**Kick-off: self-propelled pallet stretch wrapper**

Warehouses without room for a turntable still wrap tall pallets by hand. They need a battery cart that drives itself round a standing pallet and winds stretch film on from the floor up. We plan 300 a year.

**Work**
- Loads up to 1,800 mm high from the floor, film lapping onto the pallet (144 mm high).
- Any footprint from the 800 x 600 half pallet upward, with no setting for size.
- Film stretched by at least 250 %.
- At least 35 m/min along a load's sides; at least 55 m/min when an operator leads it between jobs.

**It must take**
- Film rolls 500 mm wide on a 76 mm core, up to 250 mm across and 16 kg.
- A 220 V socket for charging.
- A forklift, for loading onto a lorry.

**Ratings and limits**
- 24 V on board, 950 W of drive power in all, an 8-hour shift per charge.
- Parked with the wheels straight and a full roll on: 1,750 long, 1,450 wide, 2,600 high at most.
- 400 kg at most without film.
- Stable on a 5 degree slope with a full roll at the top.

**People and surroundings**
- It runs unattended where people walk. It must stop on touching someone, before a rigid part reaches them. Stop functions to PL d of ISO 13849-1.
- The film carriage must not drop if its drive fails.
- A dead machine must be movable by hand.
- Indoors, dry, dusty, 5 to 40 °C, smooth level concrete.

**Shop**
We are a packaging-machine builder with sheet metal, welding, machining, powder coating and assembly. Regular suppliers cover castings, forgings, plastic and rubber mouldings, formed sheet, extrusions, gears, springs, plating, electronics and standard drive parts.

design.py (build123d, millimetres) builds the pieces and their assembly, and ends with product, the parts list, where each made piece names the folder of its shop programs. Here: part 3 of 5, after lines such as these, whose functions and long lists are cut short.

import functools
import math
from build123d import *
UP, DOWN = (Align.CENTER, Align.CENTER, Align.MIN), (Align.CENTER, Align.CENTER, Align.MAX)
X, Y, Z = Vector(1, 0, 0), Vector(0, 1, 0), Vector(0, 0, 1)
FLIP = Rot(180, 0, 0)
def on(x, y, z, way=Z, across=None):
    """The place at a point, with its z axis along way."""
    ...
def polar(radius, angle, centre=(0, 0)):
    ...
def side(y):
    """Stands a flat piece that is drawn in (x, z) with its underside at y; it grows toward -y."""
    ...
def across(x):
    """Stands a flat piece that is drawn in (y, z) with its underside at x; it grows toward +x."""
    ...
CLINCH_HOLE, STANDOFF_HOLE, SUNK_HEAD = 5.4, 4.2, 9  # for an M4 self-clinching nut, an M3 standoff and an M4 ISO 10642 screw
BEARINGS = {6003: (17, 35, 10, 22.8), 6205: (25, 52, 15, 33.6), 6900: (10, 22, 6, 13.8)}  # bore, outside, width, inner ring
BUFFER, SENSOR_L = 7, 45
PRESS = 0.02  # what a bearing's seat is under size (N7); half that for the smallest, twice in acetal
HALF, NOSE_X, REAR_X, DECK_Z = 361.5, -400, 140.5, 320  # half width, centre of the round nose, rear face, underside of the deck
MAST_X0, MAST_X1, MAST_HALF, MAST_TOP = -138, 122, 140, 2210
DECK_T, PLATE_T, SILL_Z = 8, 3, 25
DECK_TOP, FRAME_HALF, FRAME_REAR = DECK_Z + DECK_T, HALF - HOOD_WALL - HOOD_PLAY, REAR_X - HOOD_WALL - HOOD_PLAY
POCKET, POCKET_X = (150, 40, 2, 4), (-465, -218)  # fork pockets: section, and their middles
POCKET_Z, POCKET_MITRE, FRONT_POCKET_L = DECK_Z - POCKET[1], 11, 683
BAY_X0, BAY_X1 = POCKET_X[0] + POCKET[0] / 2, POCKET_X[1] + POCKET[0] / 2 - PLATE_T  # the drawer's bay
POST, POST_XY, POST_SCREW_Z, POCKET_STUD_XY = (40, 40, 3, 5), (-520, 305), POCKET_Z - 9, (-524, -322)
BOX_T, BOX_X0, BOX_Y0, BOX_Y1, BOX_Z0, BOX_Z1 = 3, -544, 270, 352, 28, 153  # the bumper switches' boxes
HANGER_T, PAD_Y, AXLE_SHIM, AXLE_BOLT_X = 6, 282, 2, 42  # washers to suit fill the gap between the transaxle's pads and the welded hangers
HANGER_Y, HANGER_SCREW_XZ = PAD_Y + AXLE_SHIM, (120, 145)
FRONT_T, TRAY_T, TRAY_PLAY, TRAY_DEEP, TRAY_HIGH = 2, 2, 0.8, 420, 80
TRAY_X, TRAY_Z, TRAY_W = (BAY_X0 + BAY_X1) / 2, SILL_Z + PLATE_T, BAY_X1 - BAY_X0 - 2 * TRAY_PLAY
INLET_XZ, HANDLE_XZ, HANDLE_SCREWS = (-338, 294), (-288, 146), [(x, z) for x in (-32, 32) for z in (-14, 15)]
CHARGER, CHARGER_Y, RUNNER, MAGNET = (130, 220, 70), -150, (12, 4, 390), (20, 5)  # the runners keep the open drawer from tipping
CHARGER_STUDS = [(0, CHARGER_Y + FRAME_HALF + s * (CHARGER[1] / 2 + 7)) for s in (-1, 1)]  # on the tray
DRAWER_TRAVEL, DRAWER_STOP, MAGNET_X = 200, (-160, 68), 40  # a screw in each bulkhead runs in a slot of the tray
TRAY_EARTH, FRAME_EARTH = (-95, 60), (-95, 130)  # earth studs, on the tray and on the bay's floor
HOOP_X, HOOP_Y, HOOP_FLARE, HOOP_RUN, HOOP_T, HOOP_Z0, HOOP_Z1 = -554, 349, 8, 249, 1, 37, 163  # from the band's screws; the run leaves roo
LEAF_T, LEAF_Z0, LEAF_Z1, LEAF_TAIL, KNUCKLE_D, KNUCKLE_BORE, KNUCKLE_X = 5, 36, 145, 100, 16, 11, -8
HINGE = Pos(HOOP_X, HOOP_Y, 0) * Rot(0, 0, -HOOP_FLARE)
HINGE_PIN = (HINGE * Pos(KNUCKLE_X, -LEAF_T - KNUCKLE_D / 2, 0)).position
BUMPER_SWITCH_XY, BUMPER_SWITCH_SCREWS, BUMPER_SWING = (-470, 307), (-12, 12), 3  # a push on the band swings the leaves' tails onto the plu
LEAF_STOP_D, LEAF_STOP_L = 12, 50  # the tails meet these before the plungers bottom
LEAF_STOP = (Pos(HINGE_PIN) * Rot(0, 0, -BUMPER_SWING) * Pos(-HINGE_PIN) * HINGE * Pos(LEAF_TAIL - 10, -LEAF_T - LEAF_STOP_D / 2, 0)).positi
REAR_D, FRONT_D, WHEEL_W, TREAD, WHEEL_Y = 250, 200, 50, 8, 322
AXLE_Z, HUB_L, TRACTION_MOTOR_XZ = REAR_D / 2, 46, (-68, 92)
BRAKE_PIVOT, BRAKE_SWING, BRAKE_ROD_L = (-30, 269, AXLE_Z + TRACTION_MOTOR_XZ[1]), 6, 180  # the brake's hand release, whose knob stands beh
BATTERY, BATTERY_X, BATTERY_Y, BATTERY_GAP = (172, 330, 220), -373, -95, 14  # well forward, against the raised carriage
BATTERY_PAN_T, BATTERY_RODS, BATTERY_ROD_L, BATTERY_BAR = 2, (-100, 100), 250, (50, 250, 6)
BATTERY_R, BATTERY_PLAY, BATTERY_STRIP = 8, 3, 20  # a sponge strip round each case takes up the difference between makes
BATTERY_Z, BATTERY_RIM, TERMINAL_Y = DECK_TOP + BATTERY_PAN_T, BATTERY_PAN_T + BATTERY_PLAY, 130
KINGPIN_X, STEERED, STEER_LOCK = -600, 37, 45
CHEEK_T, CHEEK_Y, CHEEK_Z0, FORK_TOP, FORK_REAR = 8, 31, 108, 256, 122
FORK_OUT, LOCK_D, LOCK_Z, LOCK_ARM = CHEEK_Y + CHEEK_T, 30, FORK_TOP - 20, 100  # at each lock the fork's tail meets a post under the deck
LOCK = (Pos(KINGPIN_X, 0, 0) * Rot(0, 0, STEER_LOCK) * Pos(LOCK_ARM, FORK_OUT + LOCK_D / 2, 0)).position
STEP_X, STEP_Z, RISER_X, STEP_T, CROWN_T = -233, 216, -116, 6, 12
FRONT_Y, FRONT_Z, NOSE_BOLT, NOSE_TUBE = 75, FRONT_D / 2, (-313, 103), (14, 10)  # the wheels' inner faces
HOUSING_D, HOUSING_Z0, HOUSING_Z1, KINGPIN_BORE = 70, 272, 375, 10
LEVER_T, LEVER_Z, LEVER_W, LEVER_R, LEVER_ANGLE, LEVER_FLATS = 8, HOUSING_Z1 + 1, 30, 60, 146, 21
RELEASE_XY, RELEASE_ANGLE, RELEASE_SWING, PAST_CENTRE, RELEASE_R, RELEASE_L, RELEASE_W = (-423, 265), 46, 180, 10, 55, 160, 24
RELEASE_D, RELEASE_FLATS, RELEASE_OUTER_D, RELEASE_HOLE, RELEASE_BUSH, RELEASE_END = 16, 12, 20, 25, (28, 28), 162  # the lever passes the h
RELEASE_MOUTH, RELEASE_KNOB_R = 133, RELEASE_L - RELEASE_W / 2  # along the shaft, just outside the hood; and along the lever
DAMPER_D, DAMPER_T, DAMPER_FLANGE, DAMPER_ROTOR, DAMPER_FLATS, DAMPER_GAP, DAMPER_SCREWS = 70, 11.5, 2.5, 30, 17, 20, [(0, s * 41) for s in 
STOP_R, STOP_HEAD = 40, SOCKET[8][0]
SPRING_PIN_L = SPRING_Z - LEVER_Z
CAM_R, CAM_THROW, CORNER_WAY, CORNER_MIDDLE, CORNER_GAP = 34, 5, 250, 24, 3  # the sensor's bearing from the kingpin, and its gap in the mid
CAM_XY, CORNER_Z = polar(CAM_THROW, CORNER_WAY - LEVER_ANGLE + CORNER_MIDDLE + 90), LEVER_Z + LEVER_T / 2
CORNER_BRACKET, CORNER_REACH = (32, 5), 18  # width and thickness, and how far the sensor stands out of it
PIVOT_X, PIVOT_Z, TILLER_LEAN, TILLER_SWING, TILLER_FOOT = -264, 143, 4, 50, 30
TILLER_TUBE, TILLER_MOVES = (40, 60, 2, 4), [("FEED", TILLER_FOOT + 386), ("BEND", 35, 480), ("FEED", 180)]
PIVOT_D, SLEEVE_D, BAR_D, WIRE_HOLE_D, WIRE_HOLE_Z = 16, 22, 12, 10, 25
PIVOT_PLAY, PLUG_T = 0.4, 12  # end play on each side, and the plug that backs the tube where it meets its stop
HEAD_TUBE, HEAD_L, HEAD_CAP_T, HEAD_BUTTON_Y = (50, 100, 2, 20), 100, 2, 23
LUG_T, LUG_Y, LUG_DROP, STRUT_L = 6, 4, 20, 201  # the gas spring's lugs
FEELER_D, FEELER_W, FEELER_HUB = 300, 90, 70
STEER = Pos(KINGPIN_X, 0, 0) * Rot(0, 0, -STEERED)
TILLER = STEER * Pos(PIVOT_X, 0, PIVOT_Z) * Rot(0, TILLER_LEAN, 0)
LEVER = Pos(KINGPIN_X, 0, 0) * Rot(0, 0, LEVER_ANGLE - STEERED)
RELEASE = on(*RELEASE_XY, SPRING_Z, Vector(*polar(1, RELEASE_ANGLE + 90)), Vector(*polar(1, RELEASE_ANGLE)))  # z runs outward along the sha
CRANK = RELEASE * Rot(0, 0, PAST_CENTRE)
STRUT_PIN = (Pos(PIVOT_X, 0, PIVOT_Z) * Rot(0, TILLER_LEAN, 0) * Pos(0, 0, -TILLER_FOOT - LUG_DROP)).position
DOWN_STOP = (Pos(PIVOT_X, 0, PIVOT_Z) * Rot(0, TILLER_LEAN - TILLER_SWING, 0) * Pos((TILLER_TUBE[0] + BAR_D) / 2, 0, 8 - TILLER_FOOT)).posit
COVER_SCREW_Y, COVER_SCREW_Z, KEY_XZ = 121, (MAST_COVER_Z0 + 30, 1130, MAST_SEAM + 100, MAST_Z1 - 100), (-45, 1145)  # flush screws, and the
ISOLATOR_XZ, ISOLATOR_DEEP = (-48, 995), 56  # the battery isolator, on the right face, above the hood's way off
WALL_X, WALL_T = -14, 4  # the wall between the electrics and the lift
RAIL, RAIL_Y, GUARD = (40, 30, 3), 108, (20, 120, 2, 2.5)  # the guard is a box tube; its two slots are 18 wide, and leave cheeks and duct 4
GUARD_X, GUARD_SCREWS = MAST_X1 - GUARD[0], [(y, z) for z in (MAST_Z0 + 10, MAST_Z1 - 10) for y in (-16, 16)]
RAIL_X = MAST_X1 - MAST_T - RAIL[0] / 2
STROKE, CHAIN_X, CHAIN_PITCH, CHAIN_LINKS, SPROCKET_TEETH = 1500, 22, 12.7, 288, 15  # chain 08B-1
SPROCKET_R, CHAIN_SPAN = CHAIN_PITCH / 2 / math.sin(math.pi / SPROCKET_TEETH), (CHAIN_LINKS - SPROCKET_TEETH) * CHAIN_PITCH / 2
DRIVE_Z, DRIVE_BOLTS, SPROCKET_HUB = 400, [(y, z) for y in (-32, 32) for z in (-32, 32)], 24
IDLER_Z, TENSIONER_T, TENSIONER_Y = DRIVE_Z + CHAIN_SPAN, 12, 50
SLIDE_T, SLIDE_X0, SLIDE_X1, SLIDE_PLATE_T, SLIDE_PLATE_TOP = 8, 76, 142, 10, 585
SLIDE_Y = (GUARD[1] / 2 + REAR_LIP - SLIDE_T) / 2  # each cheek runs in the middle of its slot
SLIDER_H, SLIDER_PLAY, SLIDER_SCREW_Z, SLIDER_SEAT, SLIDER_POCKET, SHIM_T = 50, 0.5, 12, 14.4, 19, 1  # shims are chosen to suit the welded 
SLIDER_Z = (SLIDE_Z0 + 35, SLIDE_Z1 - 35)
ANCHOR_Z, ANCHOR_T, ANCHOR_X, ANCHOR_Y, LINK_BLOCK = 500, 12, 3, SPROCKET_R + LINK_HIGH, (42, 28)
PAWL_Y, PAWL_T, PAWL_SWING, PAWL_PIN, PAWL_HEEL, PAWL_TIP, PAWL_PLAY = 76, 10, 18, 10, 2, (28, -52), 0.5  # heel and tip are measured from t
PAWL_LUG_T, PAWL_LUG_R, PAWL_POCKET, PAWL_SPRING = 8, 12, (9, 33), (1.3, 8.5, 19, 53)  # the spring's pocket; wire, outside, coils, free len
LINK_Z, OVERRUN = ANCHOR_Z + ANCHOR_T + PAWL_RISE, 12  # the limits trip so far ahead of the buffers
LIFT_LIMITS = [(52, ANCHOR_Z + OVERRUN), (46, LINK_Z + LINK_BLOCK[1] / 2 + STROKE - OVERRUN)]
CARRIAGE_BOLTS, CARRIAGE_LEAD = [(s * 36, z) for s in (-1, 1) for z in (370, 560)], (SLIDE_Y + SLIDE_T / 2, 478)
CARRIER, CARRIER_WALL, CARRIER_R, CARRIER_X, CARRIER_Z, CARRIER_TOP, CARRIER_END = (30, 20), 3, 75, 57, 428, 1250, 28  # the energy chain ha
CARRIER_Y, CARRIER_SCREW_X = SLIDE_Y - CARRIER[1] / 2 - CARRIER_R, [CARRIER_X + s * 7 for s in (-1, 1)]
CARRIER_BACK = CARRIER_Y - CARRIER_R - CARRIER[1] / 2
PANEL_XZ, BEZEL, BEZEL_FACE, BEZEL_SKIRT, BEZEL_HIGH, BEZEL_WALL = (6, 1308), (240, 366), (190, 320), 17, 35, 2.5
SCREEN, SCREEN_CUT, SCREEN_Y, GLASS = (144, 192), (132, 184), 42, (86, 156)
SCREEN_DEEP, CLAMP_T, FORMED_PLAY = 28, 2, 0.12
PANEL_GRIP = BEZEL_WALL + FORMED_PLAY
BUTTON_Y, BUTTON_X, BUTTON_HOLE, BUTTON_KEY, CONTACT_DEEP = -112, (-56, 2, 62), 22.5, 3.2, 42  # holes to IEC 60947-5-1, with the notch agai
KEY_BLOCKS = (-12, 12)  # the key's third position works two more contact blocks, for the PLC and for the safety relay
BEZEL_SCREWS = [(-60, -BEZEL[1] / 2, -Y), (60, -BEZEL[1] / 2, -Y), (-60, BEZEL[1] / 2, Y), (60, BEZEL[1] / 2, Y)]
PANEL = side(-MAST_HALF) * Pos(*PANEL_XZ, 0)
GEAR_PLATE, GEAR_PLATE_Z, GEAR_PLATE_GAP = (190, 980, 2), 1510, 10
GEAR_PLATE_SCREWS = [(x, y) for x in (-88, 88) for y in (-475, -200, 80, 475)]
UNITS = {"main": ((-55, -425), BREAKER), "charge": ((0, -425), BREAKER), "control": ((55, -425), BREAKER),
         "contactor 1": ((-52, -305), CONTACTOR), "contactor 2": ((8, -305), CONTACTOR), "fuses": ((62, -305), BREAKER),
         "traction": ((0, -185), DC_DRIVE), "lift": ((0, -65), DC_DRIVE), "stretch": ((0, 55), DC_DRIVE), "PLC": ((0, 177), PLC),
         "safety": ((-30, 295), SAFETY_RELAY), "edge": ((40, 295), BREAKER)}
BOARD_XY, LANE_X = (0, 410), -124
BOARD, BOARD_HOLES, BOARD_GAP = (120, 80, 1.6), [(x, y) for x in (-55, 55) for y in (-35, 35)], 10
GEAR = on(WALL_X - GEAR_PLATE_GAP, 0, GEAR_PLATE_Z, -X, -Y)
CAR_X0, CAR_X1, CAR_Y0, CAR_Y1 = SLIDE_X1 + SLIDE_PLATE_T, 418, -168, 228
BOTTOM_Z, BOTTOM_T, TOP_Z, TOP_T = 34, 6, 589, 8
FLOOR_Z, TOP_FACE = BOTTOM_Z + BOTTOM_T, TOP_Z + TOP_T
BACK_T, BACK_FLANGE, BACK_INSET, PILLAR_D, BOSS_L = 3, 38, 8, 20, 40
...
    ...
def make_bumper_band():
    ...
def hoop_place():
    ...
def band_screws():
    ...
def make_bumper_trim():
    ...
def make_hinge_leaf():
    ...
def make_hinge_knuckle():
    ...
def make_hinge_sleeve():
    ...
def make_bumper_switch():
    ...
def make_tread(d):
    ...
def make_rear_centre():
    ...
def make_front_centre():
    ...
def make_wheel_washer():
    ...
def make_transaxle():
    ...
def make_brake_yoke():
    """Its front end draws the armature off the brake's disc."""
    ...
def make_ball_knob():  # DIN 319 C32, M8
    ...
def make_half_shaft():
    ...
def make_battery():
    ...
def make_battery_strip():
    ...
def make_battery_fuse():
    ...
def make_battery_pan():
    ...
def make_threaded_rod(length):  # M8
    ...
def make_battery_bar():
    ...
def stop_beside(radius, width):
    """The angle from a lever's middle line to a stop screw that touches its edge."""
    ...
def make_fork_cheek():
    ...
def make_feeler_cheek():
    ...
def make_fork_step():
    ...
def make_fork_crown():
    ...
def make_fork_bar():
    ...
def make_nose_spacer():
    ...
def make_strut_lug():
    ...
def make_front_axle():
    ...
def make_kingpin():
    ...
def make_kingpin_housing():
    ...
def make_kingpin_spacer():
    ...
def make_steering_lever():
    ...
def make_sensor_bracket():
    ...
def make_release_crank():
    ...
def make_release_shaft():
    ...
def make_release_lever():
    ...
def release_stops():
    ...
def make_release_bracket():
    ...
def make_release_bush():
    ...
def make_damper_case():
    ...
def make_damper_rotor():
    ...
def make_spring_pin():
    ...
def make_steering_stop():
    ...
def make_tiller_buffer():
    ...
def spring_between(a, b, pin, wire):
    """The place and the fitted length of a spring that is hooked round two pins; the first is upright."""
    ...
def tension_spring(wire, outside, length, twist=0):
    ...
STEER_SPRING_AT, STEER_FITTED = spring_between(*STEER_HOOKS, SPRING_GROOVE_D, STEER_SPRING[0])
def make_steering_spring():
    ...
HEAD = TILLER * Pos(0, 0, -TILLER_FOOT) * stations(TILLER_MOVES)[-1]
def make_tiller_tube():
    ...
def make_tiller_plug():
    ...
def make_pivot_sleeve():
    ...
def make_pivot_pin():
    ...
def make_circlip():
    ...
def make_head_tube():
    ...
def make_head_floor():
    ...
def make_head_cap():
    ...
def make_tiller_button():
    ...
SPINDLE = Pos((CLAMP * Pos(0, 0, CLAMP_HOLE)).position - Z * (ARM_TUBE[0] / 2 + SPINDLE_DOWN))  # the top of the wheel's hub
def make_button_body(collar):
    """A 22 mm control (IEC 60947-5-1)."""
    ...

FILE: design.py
def make_contact_block():
    """Its ring screws onto the control's barrel."""
    with BuildPart() as contacts:
        spin((0, -22), (29, -22), (29, -PANEL_GRIP), (22, -PANEL_GRIP), (22, -16), (0, -16))
        block(-10, 10, -10, 10, -CONTACT_DEEP, -22)
        drill(5, 3, *[on(x, 0, -CONTACT_DEEP, -Z) for x in (-5, 5)])
    return contacts.part


def make_key_contacts():
    with BuildPart() as contacts:
        add(make_contact_block())
        for y in KEY_BLOCKS:
            block(-10, 10, y - 6, y + 6, -CONTACT_DEEP, -22)
            drill(5, 3, *[on(x, y, -CONTACT_DEEP, -Z) for x in (-5, 5)])
    return contacts.part


def make_screen_clamp():
    """Its screw draws the screen's rim onto the bezel, and its leg bears on the bezel from behind."""
    with BuildPart() as clamp:
        with BuildSketch(Plane.XZ):
            folded(CLAMP_T, 2, (-8, 0), (15, 0), (15, SCREEN_DEEP + CLAMP_T - PANEL_GRIP))
        extrude(amount=8, both=True)
        drill(4.5, CLAMP_T, Pos(0, 0, CLAMP_T))
    return clamp.part


def make_button_cap():
    with BuildPart() as cap:
        spin((0, 10), (22.5, 10), (22.5, 12, 1), (0, 12))
    return cap.part


def make_switch_key():
    with BuildPart() as key:
        spin((0, 10), (19, 10), (19, 12, 1), (0, 12))
        with BuildSketch(Plane.YZ.offset(-1)):
            window(-4, 4, 12, 20, mode=Mode.ADD)
            window(-11, 11, 18, 40, 6, Mode.ADD)
        extrude(amount=2)
    return key.part


def make_isolator_body():
    with BuildPart() as body:
        add(make_button_body(60))
        drill(8, 14, Pos(0, 0, 10))
    return body.part


def make_isolator_contacts():
    with BuildPart() as contacts:
        add(make_contact_block())
        block(-24, 24, -24, 24, -ISOLATOR_DEEP, -22)
        drill(8, 6, *[on(0, y, -ISOLATOR_DEEP, -Z) for y in (-12, 12)])
    return contacts.part


def make_isolator_knob():
    with BuildPart() as knob:
        spin((0, -2), (8, -2), (8, 10), (40, 10), (40, 16, 2), (0, 16))
        block(-25, 25, -6, 6, 10, 32)
    return knob.part


def make_stop_head():
    with BuildPart() as head:
        spin((0, 10), (22, 10), (22, 18), (38, 20), (38, 31, 4), (0, 33))
    return head.part


# Electrical plate
def unit_screws():
    return [(x, y + s * (size[1] / 2 + 7)) for (x, y), size in UNITS.values() for s in (-1, 1)]


def make_electrical_plate():
    with BuildPart() as plate:
        with BuildSketch():
            RectangleRounded(*GEAR_PLATE[:2], 4)
            holes(4.5, GEAR_PLATE_SCREWS)
            holes(CLINCH_HOLE, unit_screws())
            with Locations(BOARD_XY):
                holes(STANDOFF_HOLE, BOARD_HOLES)
        extrude(amount=GEAR_PLATE[2])
    return plate.part


def make_interface_board():
    with BuildPart() as board:
        with BuildSketch():
            Rectangle(*BOARD[:2])
            holes(3.2, BOARD_HOLES)
        extrude(amount=BOARD[2])
    return board.part


# Carriage
def dancer_stops():
    beside = stop_beside(HOOK_R, DANCER_W)
    return [polar(HOOK_R, a, DANCER_XY) for a in (DANCER_ANGLE + HOOK_ANGLE + beside, DANCER_ANGLE - DANCER_SWING - beside)]


def roller_seats():
    with Locations(SLOW_XY, FAST_XY):
        holes(CUP_SPIGOT + 0.2, [(0, 0)])
        holes(5, CUP_SCREWS)
    holes(16, [DANCER_XY])
    holes(5.5, [ENTRY_XY])
    holes(4, SHIELD_SCREWS)


def bottom_outline():
    x, y = SPOOL_XY
    shape((CAR_X0, CAR_Y0), (x - 52, y - 20, 30), (x - 25, y - 54, 40), (x + 25, y - 54, 40), (x + 52, y - 20, 30), (CAR_X1, CAR_Y0, 10), (CAR_X1, CAR_Y1, 10), (CAR_X0, CAR_Y1))

def make_bottom_plate():
    with BuildPart() as plate:
        with BuildSketch():
            bottom_outline()
            roller_seats()
            holes(11, [SPOOL_XY])
            holes(PILLAR_D + 0.2, [DOOR_XY])
            holes(6, [EDGE_LEAD_XY])
            window(CAR_X0 + 25, SHIELD_X - 30, CAR_Y0 + 50, CAR_Y1 - 50, 20)
        extrude(amount=BOTTOM_T)
    return plate.part


def make_safety_edge():
    with BuildPart() as edge:
        with BuildSketch():
            bottom_outline()
            window(CAR_X0 + EDGE_W, CAR_X1 - EDGE_W, CAR_Y0 + EDGE_W, CAR_Y1 - EDGE_W)
            holes(EDGE_HOLE, [SPOOL_XY])  # the spool's bolt lies sunk in here
        extrude(amount=-EDGE_H)
    return edge.part


def cover_screws():
    return [on(x, y + s * (COVER_T + 0.2), TOP_Z + TOP_T / 2, Y * s) for s, y in ((-1, CAR_Y0), (1, CAR_Y1)) for x in COVER_SCREW_X]


def junction_screws():
    return [(JUNCTION_XY[0], JUNCTION_XY[1] + s * (JUNCTION[1] / 2 + 7)) for s in (-1, 1)]


def make_top_plate():
    with BuildPart() as plate:
        with BuildSketch():
            window(CAR_X0, CAR_X1, CAR_Y0, CAR_Y1, 3, Mode.ADD)
            roller_seats()
            with Locations(STRETCH_MOTOR_XY):
                holes(50.2, [(0, 0)])
                holes(6.6, MOTOR_SCREWS)
            holes(9, [*BOSSES, DOOR_XY])
            holes(8.2, DOOR_STOPS + dancer_stops())
            holes(12, [DOOR_SENSOR_XY, DANCER_SENSOR_XY])
            holes(6, [DANCER_ANCHOR])
            holes(STUB_SPIGOT, [MIDDLE_XY])
            with Locations(LATCH_XY):
                Rectangle(LATCH_BOLT[0] + 2, LATCH_BOLT[1] + 3, mode=Mode.SUBTRACT)
            holes(18, [TOP_LEAD_XY])
            holes(4, junction_screws())
        extrude(amount=TOP_T)
        for place in cover_screws():
            tapped(4, 12, Pos(0, 0, -TOP_Z) * place)
    return plate.part


def make_carriage_back():
    y0, y1, tip = CAR_Y0 + BACK_INSET, CAR_Y1 - BACK_INSET, CAR_X0 + BACK_FLANGE
    with BuildPart() as back:
        with BuildSketch(Plane.XY.offset(FLOOR_Z)):
            folded(BACK_T, 3, (tip, y1), (CAR_X0, y1), (CAR_X0, y0), (tip, y0))
        extrude(amount=TOP_Z - FLOOR_Z)
        with BuildSketch(Plane.YZ.offset(CAR_X0)):
            for z in (80, 205):
                window(y0 + 50, y1 - 50, z, z + 95, 12, Mode.ADD)
        extrude(amount=BACK_T, mode=Mode.SUBTRACT)
        drill(11, BACK_T, *[on(CAR_X0 + BACK_T, y, z, X) for y, z in CARRIAGE_BOLTS])
        drill(32, BACK_T, on(CAR_X0 + BACK_T, *CARRIAGE_LEAD, X))
    return back.part


def pillar(z0):
    with BuildPart() as bar:
        Cylinder(PILLAR_D / 2, TOP_Z - z0, align=UP)
        tapped(8, 16, Pos(0, 0, TOP_Z - z0))
    return bar.part


def make_top_boss():
    return pillar(TOP_Z - BOSS_L)


def make_hinge_pillar():
    return pillar(BOTTOM_Z)


def make_carriage_cover():
    gap, corner = COVER_T + 0.2, COVER_T + COVER_R
    x0, x1, y0, y1 = CAR_X0 - gap, CAR_X1 + gap, CAR_Y0 - gap, CAR_Y1 + gap
    with BuildPart() as cover:
        with BuildSketch(Plane.YZ.offset(x0 + corner)):
            folded(COVER_T, COVER_R, (y1, COVER_Z0), (y1, COVER_TOP), (y0, COVER_TOP), (y0, COVER_Z0))
        extrude(amount=x1 - x0 - 2 * corner)
        with BuildSketch(Plane.XZ.offset(-y0 - corner - 1)):
            folded(COVER_T, COVER_R, (x1, COVER_Z0), (x1, COVER_TOP), (x0, COVER_TOP), (x0, COVER_Z0))
        extrude(amount=2 * corner + 2 - y1 + y0)
        for y in (y0, y1 - COVER_T):  # the flanges close the corners
            block(x0, x1, y, y + COVER_T, COVER_Z0, COVER_TOP - corner - 1)
        for x in (x0, x1 - COVER_T):
            block(x, x + COVER_T, y0 + COVER_T + 0.3, y1 - COVER_T - 0.3, COVER_Z0, COVER_TOP - corner - 1)
        block(x1 - COVER_T, x1, y0 + 20, y1 - 20, COVER_Z0, TOP_Z + 1, Mode.SUBTRACT)  # the latch passes under here
        drill(4.5, COVER_T, *cover_screws())
        drill(12.5, COVER_T, on(PHOTOCELL_XZ[0], y1, PHOTOCELL_XZ[1], Y))
    return cover.part


# Pre-stretch
GEAR_TOP, STUB_TOP = GEAR_Z + GEAR_HUB + GEAR_W, GEAR_Z + GEAR_HUB + 2 * BEARINGS[6003][2] + 0.2


def make_roller_core():
    half = [(CORE_D - 2 * CORE_WALL, PLUG + 1), (CORE_SEAT, PLUG + 1), (CORE_SEAT, 0.5), (CORE_SEAT + 1, 0), (CORE_D, 0)]
    with BuildPart() as core:
        spin(*half, *[(d, ROLLER_Z1 - ROLLER_Z0 - z) for d, z in half[::-1]])
    return core.part


def make_roller_sleeve():
    return ring(ROLLER_D, CORE_D, ROLLER_Z1 - ROLLER_Z0)


def journal_plug(z, way):
    """The half section of a journal's inner end, at the core's end z."""
    plug = CORE_SEAT + PLUG_PRESS
    return [(d, z + way * rise) for d, rise in ((0, -PLUG), (plug - 2, -PLUG), (plug, 1 - PLUG), (plug, 0), (CORE_D - 1, 0), (CORE_D - 1, JOURNAL_FLANGE), (22, JOURNAL_FLANGE))]


def make_upper_journal():
    """It slides in its bearing, and a wave spring on its shoulder holds the roller down on the lower one."""
    shoulder, end = TOP_Z - END_FLOAT, GEAR_TOP - 0.5
    with BuildPart() as journal:
        spin(*journal_plug(ROLLER_Z1, 1), (22, shoulder), (16.98, shoulder), (16.98, GEAR_Z - 0.2), (16.6, GEAR_Z), (GEAR_BORE - 0.02, GEAR_Z), (GEAR_BORE - 0.02, end - 0.5), (15, end), (0, end))
        keyway(*GEAR_KEYWAY)
        tapped(6, 14, Pos(0, 0, end))
    return journal.part


def make_lower_journal():
    seat = BOTTOM_Z + TOP_T
    with BuildPart() as journal:
        spin(*journal_plug(ROLLER_Z0, -1), (22, seat), (17 + PRESS / 2, seat), (17 + PRESS / 2, seat - 9.5), (16, seat - 10), (0, seat - 10))
    return journal.part


def make_bearing_cup():
    """Its flange bears on the plate at z = 0."""
    _, seat, wide, _ = BEARINGS[6003]
    with BuildPart() as cup:
        spin((29, wide - TOP_T), (seat - PRESS, wide - TOP_T), (seat - PRESS, 0.5 - TOP_T), (seat + 1, -TOP_T), (CUP_SPIGOT - 1, -TOP_T), (CUP_SPIGOT, 0.5 - TOP_T), (CUP_SPIGOT, 0), (CUP_D, 0), (CUP_D, CUP_FLANGE), (29, CUP_FLANGE))
        drill(5.5, CUP_FLANGE, *[Pos(x, y, CUP_FLANGE) for x, y in CUP_SCREWS])
    return cup.part


def gear_teeth(teeth):
    pitch = MODULE * teeth / 2
    base, tip, root = pitch * math.cos(math.radians(20)), pitch + MODULE, pitch - 1.25 * MODULE
    involute = lambda r: math.tan(math.acos(base / r)) - math.acos(base / r)
    half = lambda r: math.degrees((math.pi * MODULE / 2 - BACKLASH) / (2 * pitch) + involute(pitch) - involute(max(r, base)))
    foot, edges = max(root, base), []
    for a in (k * 360 / teeth for k in range(teeth)):
        for s in (-1, 1):
            edges.append(Edge.make_three_point_arc(*[polar(r, a + s * half(r)) for r in (foot, pitch, tip)]))
            if foot > root:
                edges.append(Edge.make_line(polar(root, a + s * half(root)), polar(foot, a + s * half(foot))))
        edges.append(Edge.make_three_point_arc(*[polar(tip, a + s * half(tip)) for s in (-1, 0, 1)]))
        edges.append(Edge.make_three_point_arc(polar(root, a + half(root)), polar(root, a + 180 / teeth), polar(root, a + 360 / teeth - half(root))))
    with BuildSketch(Plane.XY.offset(GEAR_HUB)) as outline:
        make_face(edges)
    extrude(outline.sketch, amount=GEAR_W)


def meshing(turn, teeth, way, mate):
    """The angle at which a gear stands that lies in direction way from one that stands at turn."""
    return (way + 180 + 180 / mate - (turn - way) * teeth / mate) % (360 / mate)


def keyed_bore():
    drill(GEAR_BORE, GEAR_HUB + GEAR_W, Pos(0, 0, GEAR_HUB + GEAR_W))
    block(0, KEYWAY_TOP, -GEAR_KEYWAY[0] / 2, GEAR_KEYWAY[0] / 2, 0, GEAR_HUB + GEAR_W, Mode.SUBTRACT)


def make_gear_wheel(teeth=WHEEL_TEETH):
    with BuildPart() as gear:
        gear_teeth(teeth)
        Hole(HUB_SPIGOT / 2)
        drill(6.2, GEAR_W, *[Pos(x, y, GEAR_HUB + GEAR_W) for x, y in HUB_SCREWS])
    return gear.part


def make_motor_gear():
    return make_gear_wheel(MOTOR_TEETH)


def make_middle_gear():
    """It turns the fast roller the same way as the slow one. Both flanks of its teeth carry load, so it is steel, and runs greased on two 6003 bearings."""
    _, seat, wide, _ = BEARINGS[6003]
    top = GEAR_HUB + GEAR_W
    with BuildPart() as gear:
        gear_teeth(MIDDLE_TEETH)
        spin((0, GEAR_HUB), (seat + 1, GEAR_HUB), (seat - PRESS, GEAR_HUB + 0.5), (seat - PRESS, GEAR_HUB + 2 * wide), (29, GEAR_HUB + 2 * wide), (29, top), (0, top), mode=Mode.SUBTRACT)
    return gear.part


def make_gear_stub():
    spigot, seat, end = STUB_SPIGOT - 0.05, GEAR_Z + GEAR_HUB, STUB_TOP
    with BuildPart() as stub:
        spin((0, TOP_Z + 1), (spigot - 1, TOP_Z + 1), (spigot, TOP_Z + 1.5), (spigot, TOP_FACE), (30, TOP_FACE), (30, seat - 4), (22, seat - 4), (22, seat), (16.98, seat), (16.98, end - 0.5), (16, end), (0, end))
        tapped(8, 16, on(0, 0, TOP_Z + 1, -Z))
        tapped(6, 13, Pos(0, 0, end))
    return stub.part


def make_roller_guard():
    (y0, y1), tip = SHIELD_TABS, SHIELD_SCREWS[0][0] - 8
    with BuildPart() as guard:
        with BuildSketch(Plane.XY.offset(FLOOR_Z + 8)):
            folded(SHIELD_T, SHIELD_T, *SHIELD)
        extrude(amount=TOP_Z - FLOOR_Z - 16)
        with BuildSketch(Plane.XZ.offset(-y0)):
            folded(SHIELD_T, SHIELD_T, (tip, FLOOR_Z), (SHIELD_X, FLOOR_Z), (SHIELD_X, TOP_Z), (tip, TOP_Z))
        extrude(amount=y0 - y1)
        drill(4.5, TOP_Z, *[Pos(x, y, TOP_Z) for x, y in SHIELD_SCREWS])
    return guard.part


def make_gear_hub():
    """Steel takes the key's pressure, which acetal would not bear."""
    top, spigot = GEAR_HUB + GEAR_W, HUB_SPIGOT - 0.08
    with BuildPart() as hub:
        spin((0, 0), (HUB_D, 0), (HUB_D, GEAR_HUB), (spigot, GEAR_HUB), (spigot, top - 0.5), (spigot - 1, top), (0, top))
        keyed_bore()
        drill(6, GEAR_HUB, *[Pos(x, y, GEAR_HUB) for x, y in HUB_SCREWS])
    return hub.part


def make_pinion():
    with BuildPart() as gear:
        gear_teeth(PINION_TEETH)
        Cylinder(15, GEAR_HUB, align=UP)
        keyed_bore()
    return gear.part


def make_stretch_motor():
    with BuildPart() as unit:
        spin((0, -290), (84, -290), (90, -284), (90, -100), (100, -100), (100, 0), (50, 0), (50, 4), (0, 4))
        block(-20, 20, 40, 60, -140, -100)  # plug
        drill(6, 14, *[Pos(x, y, 0) for x, y in MOTOR_SCREWS])
        drill(20.1, 60, Pos(0, 0, 4))
    return unit.part


def make_stretch_shaft():
    with BuildPart() as shaft:
        spin((0, TOP_Z - 55.9), (20, TOP_Z - 55.9), (20, GEAR_Z), (GEAR_BORE, GEAR_Z), (GEAR_BORE, GEAR_TOP - 0.5), (0, GEAR_TOP - 0.5))
        keyway(*GEAR_KEYWAY)
        drill(6, 16, Pos(0, 0, GEAR_TOP))
    return shaft.part


# Door, dancer and idlers
def make_door():
    """Its web is closed. Each arm has two fingers, which carry the idlers in between the rollers' journals."""
    (hx, hy), web, top = DOOR_XY, DOOR_X - 2 * ARM_T, HIGH_ARM_Z + ARM_T
    (ax, ay), (bx, by), (lx, ly) = *DOOR_IDLERS, LATCH_XY
    with BuildPart() as door:
        with BuildSketch(Plane.XZ.offset(-DOOR_Y0 - 8)):
            folded(ARM_T, 3, (web - 1, LOW_ARM_Z), (DOOR_X, LOW_ARM_Z), (DOOR_X, top), (web - 1, top))
        extrude(amount=DOOR_Y0 + 8 - hy - 28)
        with BuildSketch(Plane.XY.offset(LOW_ARM_Z + 9)):
            folded(ARM_T, 3, (DOOR_X - 33, DOOR_Y0), (DOOR_X, DOOR_Y0), (DOOR_X, DOOR_Y0 + 9))
        extrude(amount=top - LOW_ARM_Z - 18)
        with BuildSketch(Plane.XY.offset(LOW_ARM_Z), Plane.XY.offset(HIGH_ARM_Z)):
            shape((web, DOOR_Y0 + 8), (DOOR_SPINE, DOOR_Y0 + 8), (DOOR_SPINE, ay - 36, 8), (ax - FINGER, ay - 18, 10), (ax - FINGER, ay + 14, 10), (SLOW_XY[0] + 23, ay + 32, 10),
                  (SLOW_XY[0] + 23, by - 51, 10), (bx - FINGER, by - 19, 10), (bx - FINGER, by + 17, 10), (hx - DOOR_EYE, by + 25, 10),
                  (hx - DOOR_EYE, hy + DOOR_EYE, DOOR_EYE), (hx + STOP_HEAD / 2, hy + DOOR_EYE), (hx + STOP_HEAD / 2, hy + 28), (web, hy + 28))
        extrude(amount=ARM_T)
        with BuildSketch(Plane.XZ.offset(-DOOR_Y0)):
            with Locations(*[(DOOR_X - 20, z) for z in DOOR_SLOTS]):
                SlotOverall(14, 8)
        extrude(amount=-ARM_T, mode=Mode.SUBTRACT)
        drill(PILLAR_D + 0.25, TOP_Z, Pos(hx, hy, top))
        drill(5.5, TOP_Z, *[Pos(x, y, top) for x, y in DOOR_IDLERS])
        block(DOOR_SPINE, web - 1.5, ly - 6, ly + 6, HIGH_ARM_Z, top, Mode.SUBTRACT)  # for the latch's bolt
        block(web, DOOR_X, ly - 11, ly + 11, LATCH_Z - LATCH_STROKE - 6, LATCH_Z + 6, Mode.SUBTRACT)  # and its thumb piece
        drill(4.5, ARM_T, *[on(DOOR_X, ly + y, z, X) for y, z in LATCH_SCREWS])
    return door.part


def make_door_tube():
    return sawn(box_tube(*DOOR_TUBE), ROD_L)


def make_door_spacer():
    return ring(30, PILLAR_D + 0.25, BUSH_FLANGE - 0.1)


def make_latch_body():
    (w, t), back = LATCH_BOLT, DOOR_X - ARM_T - LATCH_XY[0]
    with BuildPart() as body:
        block(-w / 2 - 3, back, -16, 16, LATCH_Z - 34, HIGH_ARM_Z - 4)
        block(-w / 2 - 0.1, w / 2 + 0.1, -t / 2 - 0.1, t / 2 + 0.1, LATCH_Z - LATCH_STROKE - 5, HIGH_ARM_Z, Mode.SUBTRACT)
        block(0, back, -10.2, 10.2, LATCH_Z - LATCH_STROKE - 5, LATCH_Z + 5, Mode.SUBTRACT)
        drill(4, 10, *[on(back, y, z, X) for y, z in LATCH_SCREWS])
    return body.part


def make_latch_bolt():
    """Its ramp meets the top plate's edge as the door is pushed shut."""
    (w, t), top = LATCH_BOLT, TOP_Z + LATCH_CATCH
    with BuildPart() as bolt:
        with BuildSketch(Plane.XZ):
            shape((-w / 2, LATCH_Z - 5), (w / 2, LATCH_Z - 5), (w / 2, top), (w / 2 - 1, top), (-w / 2, top - (w - 1) * math.tan(math.radians(LATCH_RAMP))))
        extrude(amount=t / 2, both=True)
        with BuildSketch(Plane.XY.offset(LATCH_Z - 5)):
            window(1, DOOR_X + 16 - LATCH_XY[0], -10, 10, 4, Mode.ADD)
        extrude(amount=10)
    return bolt.part


def make_dancer_arm():
    with BuildPart() as arm:
        with BuildSketch():
            window(-DANCER_W / 2, DANCER_R + DANCER_W / 2, -DANCER_W / 2, DANCER_W / 2, 11, Mode.ADD)
            with Locations(Rot(0, 0, HOOK_ANGLE)):
                window(-DANCER_W / 2, HOOK_R + DANCER_W / 2, -DANCER_W / 2, DANCER_W / 2, 11, Mode.ADD)
            holes(DANCER_D + 0.2, [(0, 0)])
            holes(5.5, [(DANCER_R, 0)])
            holes(6, [polar(HOOK_R, HOOK_ANGLE)])
        extrude(amount=ARM_T)
    return arm.part


def make_dancer_shaft():
    """A washer under the bottom plate keeps it down."""
    with BuildPart() as shaft:
        Cylinder(DANCER_D / 2, TOP_Z + 6 - DANCER_Z, align=UP)
        tapped(6, 14, FLIP)
    return shaft.part


def make_dancer_bush():
    with BuildPart() as bush:
        spin((BUSH_BORE, -6), (15.2, -6), (16.08, -5.5), (16.08, 0), (22, 0), (22, BUSH_FLANGE - 0.1), (BUSH_BORE, BUSH_FLANGE - 0.1))
    return bush.part


HOOK = DANCER * Pos(*polar(HOOK_R, HOOK_ANGLE), 0)
DANCER_HOOKS = (HOOK * Pos(0, 0, DANCER_SPRING_Z)).position, Vector(*DANCER_ANCHOR, DANCER_SPRING_Z)
DANCER_SPRING_AT, DANCER_FITTED = spring_between(*DANCER_HOOKS, 6, DANCER_SPRING[0])


def make_dancer_spring():
    return tension_spring(*DANCER_SPRING[:2], DANCER_FITTED)


def make_idler_tube():
    _, seat, wide, _ = BEARINGS[6900]
    half = [(IDLER_BORE, wide), (seat - PRESS / 2, wide), (seat - PRESS / 2, 0.4), (seat + 0.8, 0), (IDLER_D, 0)]
    with BuildPart() as tube:
        spin(*half, *[(d, IDLER_L - z) for d, z in half[::-1]])
    return tube.part


def make_idler_rod():
    length, low = ROD_L, IDLER_Z0 - LOW_ARM_Z - ARM_T + BEARINGS[6900][2]
    high = low + IDLER_L - 2 * BEARINGS[6900][2]
    with BuildPart() as rod:
        spin((0, 0), (9.2, 0), (10, 0.4), (10, low), (12, low), (12, high), (10, high), (10, length - 0.4), (9.2, length), (0, length))
        tapped(5, 13, Pos(0, 0, length))
        tapped(5, 13, on(0, 0, 0, -Z))
    return rod.part


def make_short_spacer():
    return ring(*IDLER_SPACER, IDLER_Z0 - LOW_ARM_Z - ARM_T)


def make_long_spacer():
    return ring(*IDLER_SPACER, HIGH_ARM_Z - IDLER_Z0 - IDLER_L - 0.2)


# Spool and film
def make_spool_pin():
    seat = ROLL_Z - 4
    with BuildPart() as pin:
        spin((0, FLOOR_Z), (22, FLOOR_Z), (22, seat), (17, seat), (17, SPOOL_TOP - 0.3), (16, SPOOL_TOP + 0.2), (0, SPOOL_TOP + 0.2))
        tapped(10, 18, on(0, 0, FLOOR_Z, -Z))
        tapped(8, 18, Pos(0, 0, SPOOL_TOP + 0.2))
    return pin.part


def make_spool_base():
    disc, top, spigot, seat = FLOOR_Z + FELT_T - FELT_SQUEEZE, ROLL_Z + RING_H, SPOOL_SEAT + 0.08, BEARINGS[6003][1] - 2 * PRESS
    with BuildPart() as base:
        spin((29, ROLL_Z + 6), (seat, ROLL_Z + 6), (seat, disc + 0.5), (36, disc), (SPOOL_DISC, disc), (SPOOL_DISC, ROLL_Z), (SPOOL_D, ROLL_Z), (SPOOL_D, top - 5), (SPOOL_D - 10, top), (spigot, top),
             (spigot, top + SPOOL_SPIGOT - 1), (spigot - 2, top + SPOOL_SPIGOT), (29, top + SPOOL_SPIGOT))
    return base.part


def make_spool_nose():
    low, spigot, seat = SPOOL_TOP - RING_H, SPOOL_SEAT + 0.08, BEARINGS[6003][1] - 2 * PRESS
    with BuildPart() as nose:
        spin((29, SPOOL_TOP - 10), (seat, SPOOL_TOP - 10), (seat, SPOOL_TOP - 0.5), (36, SPOOL_TOP), (SPOOL_D - 16, SPOOL_TOP), (SPOOL_D, SPOOL_TOP - 14), (SPOOL_D, low), (spigot, low),
             (spigot, low - SPOOL_SPIGOT + 1), (spigot - 2, low - SPOOL_SPIGOT), (29, low - SPOOL_SPIGOT))
    return nose.part


def make_spool_tube():
    (outside, bore), length = SPOOL_TUBE, SPOOL_TOP - ROLL_Z - 2 * RING_H
    half = [(bore, SPOOL_SPIGOT + 1), (SPOOL_SEAT, SPOOL_SPIGOT + 1), (SPOOL_SEAT, 0.4), (SPOOL_SEAT + 0.8, 0), (outside, 0)]
    with BuildPart() as tube:
        spin(*half, *[(d, length - z) for d, z in half[::-1]])
    return tube.part


def make_spool_spacer():
    return ring(*SPOOL_SPACER, SPOOL_TOP - ROLL_Z - 16)


def make_drag_felt():
    return ring(90, 50, FELT_T)


# Places
REAR_HUBS = [on(0, s * WHEEL_Y, AXLE_Z, Y * s) for s in (-1, 1)]
FRONT_HUBS = [STEER * on(0, s * FRONT_Y, FRONT_Z, Y * s) * Rot(0, 0, 90) for s in (-1, 1)]
BOXES = [Pos(0, 0, (BOX_Z0 + BOX_Z1) / 2) * turn for turn in (FLIP, Location())]
PINS = [Pos(HINGE_PIN.X, s * HINGE_PIN.Y, 0) for s in (-1, 1)]
LEAVES = [Pos(HOOP_X, -HOOP_Y, 0) * Rot(0, 0, HOOP_FLARE) * side(LEAF_T), HINGE * side(0)]
DRAWER_FACE = side(-FRAME_HALF - FRONT_T)
HANDLE, INLET = DRAWER_FACE * Pos(*HANDLE_XZ, 0), DRAWER_FACE * Pos(*INLET_XZ, 0)
CATCHES = [on(TRAY_X + s * MAGNET_X, TRAY_DEEP - FRAME_HALF, TRAY_Z + 14, Y) for s in (-1, 1)]
BRAKE, BRAKE_ROD = Pos(*BRAKE_PIVOT), Pos(*BRAKE_PIVOT) * on(BRAKE_ROD_L + 7, 0, 0, X)
AXLE_PADS = [on(x, s * PAD_Y, AXLE_Z, Y * s) for s in (-1, 1) for x in (-AXLE_BOLT_X, AXLE_BOLT_X)]
TRAY, CHARGER_AT = Pos(TRAY_X, -FRAME_HALF, TRAY_Z), Pos(TRAY_X, CHARGER_Y, TRAY_Z + TRAY_T)
EARTH_STUDS = [TRAY * Pos(*TRAY_EARTH, 0), Pos(TRAY_X, 0, SILL_Z) * Pos(*FRAME_EARTH, 0)]
BATTERIES, BAR_Z = [Pos(BATTERY_X + s * (BATTERY[0] + BATTERY_GAP) / 2, BATTERY_Y, BATTERY_Z) for s in (-1, 1)], BATTERY_Z + BATTERY[2]
RELEASE_FACE, CRANK_END = RELEASE * Pos(0, 0, SPRING_PIN_L + 1), CRANK * Pos(0, 0, SPRING_PIN_L - LEVER_T) * FLIP
DAMPER, RELEASE_KNOB = RELEASE_FACE * Pos(0, 0, LEVER_T + DAMPER_GAP), RELEASE * Pos(0, RELEASE_KNOB_R, RELEASE_END)
STRUT = STEER * Pos(STRUT_PIN.X + STRUT_L, 0, STRUT_PIN.Z) * side(0)
FEELER = SPINDLE * Pos(0, 0, -FEELER_HUB / 2)
HEAD_TOP = HEAD * Pos(0, 0, HEAD_L + 2 * HEAD_CAP_T)
LIFT_DRIVE, LIFT_IDLER = on(CHAIN_X, 0, DRIVE_Z, X, Z), on(CHAIN_X, 0, IDLER_Z, X, Z)
LIFT_MOTOR = on(WALL_X, 0, DRIVE_Z, X, Z)
KEY_SWITCH, ISOLATOR = [on(x, MAST_HALF, z, Y, -X) for x, z in (KEY_XZ, ISOLATOR_XZ)]
CARRIER_SCREWS = [on(x, back + s * CARRIER_WALL, z, Y * s) for back, s, z in ((CARRIER_BACK, 1, CARRIER_TOP - CARRIER_END / 2), (SLIDE_Y, -1, CARRIER_Z + CARRIER_END / 2)) for x in CARRIER_SCREW_X]
MAST_COVER_SCREWS = [on(MAST_X0, s * COVER_SCREW_Y, z, -X) for s in (-1, 1) for z in COVER_SCREW_Z]
LINK_PLATES = [Pos(CHAIN_X, SPROCKET_R, LINK_Z) * Rot(0, a, 0) for a in (0, 180)]
PAWL, PAWL_SEAT = on(CHAIN_X, PAWL_Y, LINK_Z, X), on(CHAIN_X, PAWL_Y + PAWL_HEEL - PAWL_POCKET[1], ANCHOR_Z + ANCHOR_T / 2, Y)
SLIDERS = [on(RAIL_X, s * (SLIDE_Y + SLIDE_T + SHIM_T), z, Y * s) for s in (-1, 1) for z in SLIDER_Z]
LIFT_SENSORS = [on(ANCHOR_X - 3, y, z, -X) for y, z in LIFT_LIMITS]
GEAR_FACE = GEAR * Pos(0, 0, GEAR_PLATE[2])
UNIT_AT, BOARD_AT = {name: GEAR_FACE * Pos(x, y, 0) for name, ((x, y), _) in UNITS.items()}, GEAR_FACE * Pos(*BOARD_XY, BOARD_GAP)
BEZEL_AT = PANEL * Pos(0, 0, FORMED_PLAY)
BUTTONS = [BEZEL_AT * Pos(x, BUTTON_Y, BEZEL_HIGH + FORMED_PLAY) for x in BUTTON_X]
SCREEN_AT = BEZEL_AT * Pos(0, SCREEN_Y, BEZEL_HIGH + FORMED_PLAY)
SLOW_TURN = meshing(0, MOTOR_TEETH, MOTOR_ANGLE - 180, WHEEL_TEETH)
MIDDLE_TURN = meshing(SLOW_TURN, WHEEL_TEETH, MIDDLE_ANGLE, MIDDLE_TEETH)
ROLLERS = [Pos(*SLOW_XY, 0) * Rot(0, 0, SLOW_TURN), Pos(*FAST_XY, 0) * Rot(0, 0, meshing(MIDDLE_TURN, MIDDLE_TEETH, FAST_ANGLE, PINION_TEETH))]
MIDDLE, DANCER_FOOT = Pos(*MIDDLE_XY, 0), DANCER * Pos(0, 0, DANCER_Z) * FLIP
GEAR_SHAFTS = [*ROLLERS, Pos(*STRETCH_MOTOR_XY, 0)]
CUPS = [*[Pos(*p, BOTTOM_Z) * Rot(0, 180, 0) for p in (SLOW_XY, FAST_XY)], *[Pos(*p, TOP_FACE) for p in (SLOW_XY, FAST_XY)]]
IDLERS = [*[Pos(*p, 0) for p in (*DOOR_IDLERS, polar(DANCER_R, DANCER_ANGLE, DANCER_XY))], Pos(*ENTRY_XY, FLOOR_Z + ENTRY_FOOT - LOW_ARM_Z - ARM_T)]
SPOOL = Pos(*SPOOL_XY, 0)
BEARINGS_6003 = [*[cup * Pos(0, 0, -TOP_T) for cup in CUPS], SPOOL * Pos(0, 0, ROLL_Z - 4), SPOOL * Pos(0, 0, SPOOL_TOP - 10), *[MIDDLE * Pos(0, 0, GEAR_Z + GEAR_HUB + z) for z in (0, BEARINGS[6003][2])]]

BEARINGS_6205 = [Pos(KINGPIN_X, 0, z) for z in (HOUSING_Z0, HOUSING_Z1 - BEARINGS[6205][2])]
BEARINGS_6900 = [p * Pos(0, 0, z) for p in IDLERS for z in (IDLER_Z0, IDLER_Z0 + IDLER_L - BEARINGS[6900][2])]
SWITCHES = [Pos(BUMPER_SWITCH_XY[0], s * BUMPER_SWITCH_XY[1], BOX_Z0 + BOX_T) * Rot(0, 0, 90 - 90 * s) for s in (-1, 1)]
PLUNGERS = [p * on(0, 24, 12, -Y) for p in SWITCHES]
CORNER_SENSOR = on(*polar(CAM_R + CORNER_GAP, CORNER_WAY, (KINGPIN_X, 0)), CORNER_Z, Vector(*polar(1, CORNER_WAY)), Vector(*polar(1, CORNER_WAY + 90)))
DOOR_SENSOR, DANCER_SENSOR = Pos(*DOOR_SENSOR_XY, TOP_Z - 3), Pos(*DANCER_SENSOR_XY, TOP_Z - 3)
PHOTOCELL = on(PHOTOCELL_XZ[0], CAR_Y1 + 0.2, PHOTOCELL_XZ[1], Y)


def each(piece, places):
    return [place * piece for place in places]


if __name__ == "__main__":
    assembly = Compound(children=[
        Pos(0, 0, DECK_Z) * make_deck(),  # Deck-1
        *each(make_side_plate(), [side(PLATE_T - FRAME_HALF), side(FRAME_HALF)]),  # Side plate
        *each(make_bulkhead(), [across(BAY_X0 - PLATE_T), across(BAY_X1)]),  # Bulkhead
        across(FRAME_REAR - PLATE_T) * make_rear_plate(),  # Rear plate-1
        Pos(TRAY_X, 0, SILL_Z) * make_bay_floor(),  # Bay floor-1
        side(FRAME_HALF + FRONT_T) * make_bay_cover(),  # Bay cover-1
        *each(make_axle_hanger(), [side(-HANGER_Y), side(HANGER_Y + HANGER_T)]),  # Axle hanger
        on(POCKET_X[0], 0, DECK_Z - POCKET[1] / 2, Y) * make_front_pocket(),  # Front pocket-1
        on(POCKET_X[1], -FRAME_HALF, DECK_Z - POCKET[1] / 2, Y) * make_rear_pocket(),  # Rear pocket-1
        *each(make_corner_post(), [Pos(POST_XY[0], s * POST_XY[1], BOX_Z1) * Rot(0, 0, 90 - 90 * s) for s in (-1, 1)]),  # Corner post
        *each(make_button_screw(5, 6), [on(POST_XY[0], s * (POST_XY[1] + POST[1] / 2), POST_SCREW_Z, Y * s) for s in (-1, 1)]),  # Post screw
        *each(make_switch_box(), BOXES),  # Switch box
        Pos(NOSE_X, 0, 0) * make_nose_band(),  # Nose band-1
        Pos(KINGPIN_X, 0, HOUSING_Z0) * make_kingpin_housing(),  # Kingpin housing-1
        RELEASE_FACE * make_release_bracket(),  # Release bracket-1
        RELEASE_FACE * Pos(0, 0, -0.5) * make_release_bush(),  # Release bush-1
        *each(make_leaf_stop(), [Pos(LEAF_STOP.X, s * LEAF_STOP.Y, BOX_Z1 - BOX_T - LEAF_STOP_L) for s in (-1, 1)]),  # Leaf stop
        Pos(*POCKET_STUD_XY, POCKET_Z + POCKET[2]) * make_weld_stud(),  # Pocket stud-1
        *each(make_screw_block(), [*[PANEL * Pos(x, y - 9.3 * way.Y, 6) * Rot(0, 0, 90) * Rot(90, 0, 0) for x, y, way in BEZEL_SCREWS], *[Pos(MAST_X1 - GUARD[2] - 6, y, z) for y, z in GUARD_SCREWS], *[Pos(p.position.X, p.position.Y + MAGNET[1] + 6, TRAY_Z + 10) for p in CATCHES]]),  # Screw block
        *each(ring(MAGNET[0], 0, MAGNET[1]), CATCHES),  # Drawer magnet
        *each(make_socket_screw(5, 10), [on(BAY_X0 - PLATE_T, *DRAWER_STOP, -X), on(BAY_X1 + PLATE_T, *DRAWER_STOP, X)]),  # Drawer stop
        *each(make_drawer_runner(), [on(x, 2 - FRAME_HALF, TRAY_Z + TRAY_HIGH + TRAY_PLAY + RUNNER[1] / 2, Y) for x in (BAY_X0 + RUNNER[0] / 2, BAY_X1 - RUNNER[0] / 2)]),  # Drawer runner
        *each(make_steering_stop(), [Pos(LOCK.X, s * LOCK.Y, LOCK_Z) for s in (-1, 1)]),  # Steering stop
        Pos(BATTERY_X, BATTERY_Y - BATTERY[1] / 2 - BATTERY_RIM, DECK_TOP) * make_battery_pan(),  # Battery pan-1
        *each(make_battery(), BATTERIES),  # Battery
        *each(make_battery_strip(), [p * Pos(0, 0, BATTERY_PLAY) for p in BATTERIES]),  # Battery strip
        BATTERIES[1] * Pos(0, TERMINAL_Y, BATTERY[2] + 8) * make_battery_fuse(),  # Battery fuse-1
        Pos(BATTERY_X, BATTERY_Y, BAR_Z) * make_battery_bar(),  # Battery bar-1
        *each(make_threaded_rod(BATTERY_ROD_L), [Pos(BATTERY_X, BATTERY_Y + y, DECK_Z + BATTERY_ROD_L) for y in BATTERY_RODS]),  # Battery rod
        *each(make_lock_nut(8, 6.8, 9.2), [Pos(BATTERY_X, BATTERY_Y + y, BAR_Z + BATTERY_BAR[2]) for y in BATTERY_RODS]),  # Battery nut
        Pos(0, 0, AXLE_Z) * make_transaxle(),  # Transaxle-1
        BRAKE * make_brake_yoke(),  # Brake yoke-1
        BRAKE_ROD * make_threaded_rod(BRAKE_ROD_L),  # Brake rod-1
        BRAKE_ROD * Pos(0, 0, -14) * make_ball_knob(),  # Brake knob-1
        *each(ring(20, 10.5, AXLE_SHIM), AXLE_PADS),  # Axle shim
        *each(make_bolt(10, 25), [p * Pos(0, 0, AXLE_SHIM + HANGER_T) for p in AXLE_PADS]),  # Axle bolt
        *each(make_button_screw(5, 6), [on(HANGER_SCREW_XZ[0], s * (HANGER_Y + HANGER_T), HANGER_SCREW_XZ[1], Y * s) for s in (-1, 1)]),  # Hanger screw
        *each(make_half_shaft(), REAR_HUBS),  # Half shaft
        *each(make_key(8, 7, 32), [p * on(8.5, 0, 22, X, Z) for p in REAR_HUBS]),  # Wheel key
        *each(make_rear_centre(), REAR_HUBS),  # Rear wheel centre
        *each(make_tread(REAR_D), REAR_HUBS),  # Rear tread
        *each(make_wheel_washer(), [p * Pos(0, 0, HUB_L) for p in REAR_HUBS]),  # Wheel washer
        *each(make_socket_screw(8, 20), [p * Pos(0, 0, HUB_L + 4) for p in REAR_HUBS]),  # Wheel screw
        side(-FRAME_HALF) * make_drawer_front(),  # Drawer front-1
        TRAY * make_drawer_tray(),  # Drawer tray-1
        HANDLE * make_handle_plate(),  # Handle plate-1
        HANDLE * make_handle_bail(),  # Handle bail-1
        *each(make_button_screw(4, 10), [HANDLE * Pos(x, z, 2) for x, z in HANDLE_SCREWS]),  # Handle screw
        *each(ring(4, 0, 12), [TRAY * Pos(x, y, 0) for x, y in CHARGER_STUDS]),  # Charger stud
        *each(ring(4, 0, 12), EARTH_STUDS),  # Earth stud
        *each(make_lock_nut(4, 3.2, 5), [*[HANDLE * Pos(x, z, -FRONT_T) * FLIP for x, z in HANDLE_SCREWS], *[TRAY * Pos(x, y, TRAY_T + 4) for x, y in CHARGER_STUDS]]),  # Drawer nut
        *each(make_lock_nut(4, 3.2, 5), [p * Pos(0, 0, t) for p, t in zip(EARTH_STUDS, (TRAY_T, PLATE_T))]),  # Earth nut
        INLET * make_inlet(),  # Charging inlet-1
        *each(make_button_screw(3, 12), [INLET * Pos(x, 0, 3) for x in (-20, 20)]),  # Inlet screw
        INLET * Pos(0, 0, 3) * make_inlet_cap(),  # Inlet cap-1
        INLET * Pos(0, 0, -FRONT_T) * make_inlet_shroud(),  # Inlet shroud-1
        CHARGER_AT * make_charger(),  # Charger-1
        *each(make_hinge_leaf(), LEAVES),  # Hinge leaf
        *each(make_hinge_knuckle(), [p * Pos(0, 0, BOX_Z0 + BOX_T) for p in PINS]),  # Hinge knuckle
        *each(make_hinge_sleeve(), [p * Pos(0, 0, BOX_Z0 + BOX_T) for p in PINS]),  # Hinge sleeve
        *each(make_bolt(6, 140), [p * Pos(0, 0, BOX_Z0) * FLIP for p in PINS]),  # Hinge bolt
        *each(make_lock_nut(6, 5.2, 7), [p * Pos(0, 0, BOX_Z1) for p in PINS]),  # Hinge nut
        hoop_place() * make_bumper_band(),  # Bumper band-1
        *each(make_bumper_trim(), [hoop_place() * Pos(0, 0, HOOP_Z1), hoop_place() * Pos(0, 0, HOOP_Z0) * FLIP]),  # Bumper trim
        *each(make_button_screw(5, 6), band_screws()),  # Band screw
        *each(make_bumper_switch(), SWITCHES),  # Bumper switch
        *each(ring(8, 0, 18), PLUNGERS),  # Switch plunger
        *each(make_button_screw(4, 12), [Pos(BUMPER_SWITCH_XY[0] + x, s * BUMPER_SWITCH_XY[1], BOX_Z0) * FLIP for s in (-1, 1) for x in BUMPER_SWITCH_SCREWS]),  # Switch screw
        STEER * side(-CHEEK_Y) * make_fork_cheek(),  # Fork cheek-1
        STEER * side(FORK_OUT) * make_feeler_cheek(),  # Feeler cheek-1
        STEER * make_fork_step(),  # Fork step-1
        STEER * Pos(0, 0, FORK_TOP - CROWN_T) * make_fork_crown(),  # Fork crown-1
        *each(make_fork_bar(), [STEER * on(x, -CHEEK_Y, z, Y) for x, z in ((DOWN_STOP.X, DOWN_STOP.Z), (STRUT_PIN.X + STRUT_L, STRUT_PIN.Z + LUG_DROP + BAR_D / 2))]),  # Fork bar
        *each(make_strut_lug(), [STEER * Pos(STRUT_PIN.X + STRUT_L, 0, STRUT_PIN.Z + LUG_DROP) * side(LUG_Y + LUG_T), TILLER * Pos(0, 0, -TILLER_FOOT) * side(LUG_Y + LUG_T)]),  # Strut lug
        STEER * on(0, 0, FRONT_Z, Y) * make_front_axle(),  # Front axle-1
        LEVER * make_kingpin(),  # Kingpin-1
        *each(make_inner_ring(6205), BEARINGS_6205),  # Kingpin inner ring
        *each(make_outer_ring(6205), BEARINGS_6205),  # Kingpin outer ring
        BEARINGS_6205[0] * Pos(0, 0, BEARINGS[6205][2]) * make_kingpin_spacer(),  # Kingpin spacer-1
        Pos(KINGPIN_X, 0, HOUSING_Z1) * ring(35, 25.1, 1),  # Kingpin shim-1
        LEVER * Pos(0, 0, LEVER_Z) * make_steering_lever(),  # Steering lever-1
        LEVER * Pos(0, 0, LEVER_Z + LEVER_T) * make_nut(20, 10),  # Kingpin nut-1
        CRANK * make_release_shaft(),  # Release shaft-1
        RELEASE * Pos(0, 0, RELEASE_END - LEVER_T) * make_release_lever(),  # Release lever-1
        RELEASE_KNOB * Pos(0, 0, 20 - LEVER_T) * make_threaded_rod(20),  # Release stud-1
        RELEASE_KNOB * make_ball_knob(),  # Release knob-1
        DAMPER * make_damper_case(),  # Damper case-1
        DAMPER * Rot(0, 0, PAST_CENTRE) * make_damper_rotor(),  # Damper rotor-1
        *each(ring(10, 5.3, DAMPER_GAP), [DAMPER * Pos(x, y, -DAMPER_GAP) for x, y in DAMPER_SCREWS]),  # Damper spacer
        *each(make_socket_screw(5, 30), [DAMPER * Pos(x, y, DAMPER_FLANGE) for x, y in DAMPER_SCREWS]),  # Damper screw
        CRANK * Pos(0, 0, SPRING_PIN_L - LEVER_T) * make_release_crank(),  # Release crank-1
        *each(make_spring_pin(), [LEVER * Pos(LEVER_R, 0, LEVER_Z), CRANK * Pos(RELEASE_R, 0, SPRING_PIN_L) * FLIP]),  # Spring pin
        *each(make_socket_screw(8, 12), [RELEASE_FACE * Pos(*p, 0) * FLIP for p in release_stops()]),  # Stop screw
        STEER_SPRING_AT * make_steering_spring(),  # Steering spring-1
        CORNER_SENSOR * Pos(0, 0, CORNER_REACH) * make_sensor_bracket(),  # Sensor bracket-1
        CORNER_SENSOR * make_sensor(SENSOR_L),  # Corner sensor-1
        *each(make_wheel_bearing(WHEEL_W), FRONT_HUBS),  # Front wheel bearing
        *each(make_front_centre(), [p * Pos(0, 0, 0.5) for p in FRONT_HUBS]),  # Front wheel centre
        *each(make_tread(FRONT_D), [p * Pos(0, 0, 0.5) for p in FRONT_HUBS]),  # Front tread
        *each(ring(24, 8.4, 2), [*[p * Pos(0, 0, WHEEL_W) for p in FRONT_HUBS], SPINDLE * Pos(0, 0, -FEELER_HUB) * FLIP, SPOOL * Pos(0, 0, SPOOL_TOP + 0.2), MIDDLE * Pos(0, 0, TOP_Z) * FLIP]),  # Axle washer
        *each(make_socket_screw(8, 16), [*[p * Pos(0, 0, WHEEL_W + 2) for p in FRONT_HUBS], SPINDLE * Pos(0, 0, -FEELER_HUB - 2) * FLIP, SPOOL * Pos(0, 0, SPOOL_TOP + 2.2), MIDDLE * Pos(0, 0, TOP_Z - 2) * FLIP]),  # Axle screw
        STEER * on(NOSE_BOLT[0], -FORK_OUT, NOSE_BOLT[1], -Y) * make_bolt(8, 90),  # Nose bolt-1
        STEER * on(NOSE_BOLT[0], -CHEEK_Y, NOSE_BOLT[1], Y) * make_nose_spacer(),  # Nose spacer-1
        STEER * on(NOSE_BOLT[0], FORK_OUT, NOSE_BOLT[1], Y) * make_lock_nut(8, 6.8, 9.2),  # Nose nut-1
        STEER * on(STEP_X, 0, STEP_Z - 22, X) * make_tiller_buffer(),  # Tiller buffer-1
        TILLER * Pos(0, 0, -TILLER_FOOT) * make_tiller_tube(),  # Tiller tube-1
        TILLER * Pos(0, 0, -TILLER_FOOT) * make_tiller_plug(),  # Tiller plug-1
        TILLER * on(TILLER_TUBE[0] / 2, 0, WIRE_HOLE_Z, -X) * make_grommet(WIRE_HOLE_D, TILLER_TUBE[2]),  # Tiller grommet-1
        TILLER * on(0, PIVOT_PLAY - CHEEK_Y, 0, Y) * make_pivot_sleeve(),  # Pivot sleeve-1
        TILLER * on(0, 0, 0, Y) * make_pivot_pin(),  # Pivot pin-1
        *each(make_circlip(), [TILLER * on(0, s * (FORK_OUT + PIVOT_PLAY + 0.05), 0, Y * s) for s in (-1, 1)]),  # Pivot circlip
        HEAD * make_head_floor(),  # Head floor-1
        HEAD * Pos(0, 0, HEAD_CAP_T) * make_head_tube(),  # Head tube-1
        HEAD_TOP * Pos(0, 0, -HEAD_CAP_T) * make_head_cap(),  # Head cap-1
        *each(make_tiller_button(), [HEAD_TOP * Pos(0, s * HEAD_BUTTON_Y, 0) for s in (-1, 1)]),  # Tiller button
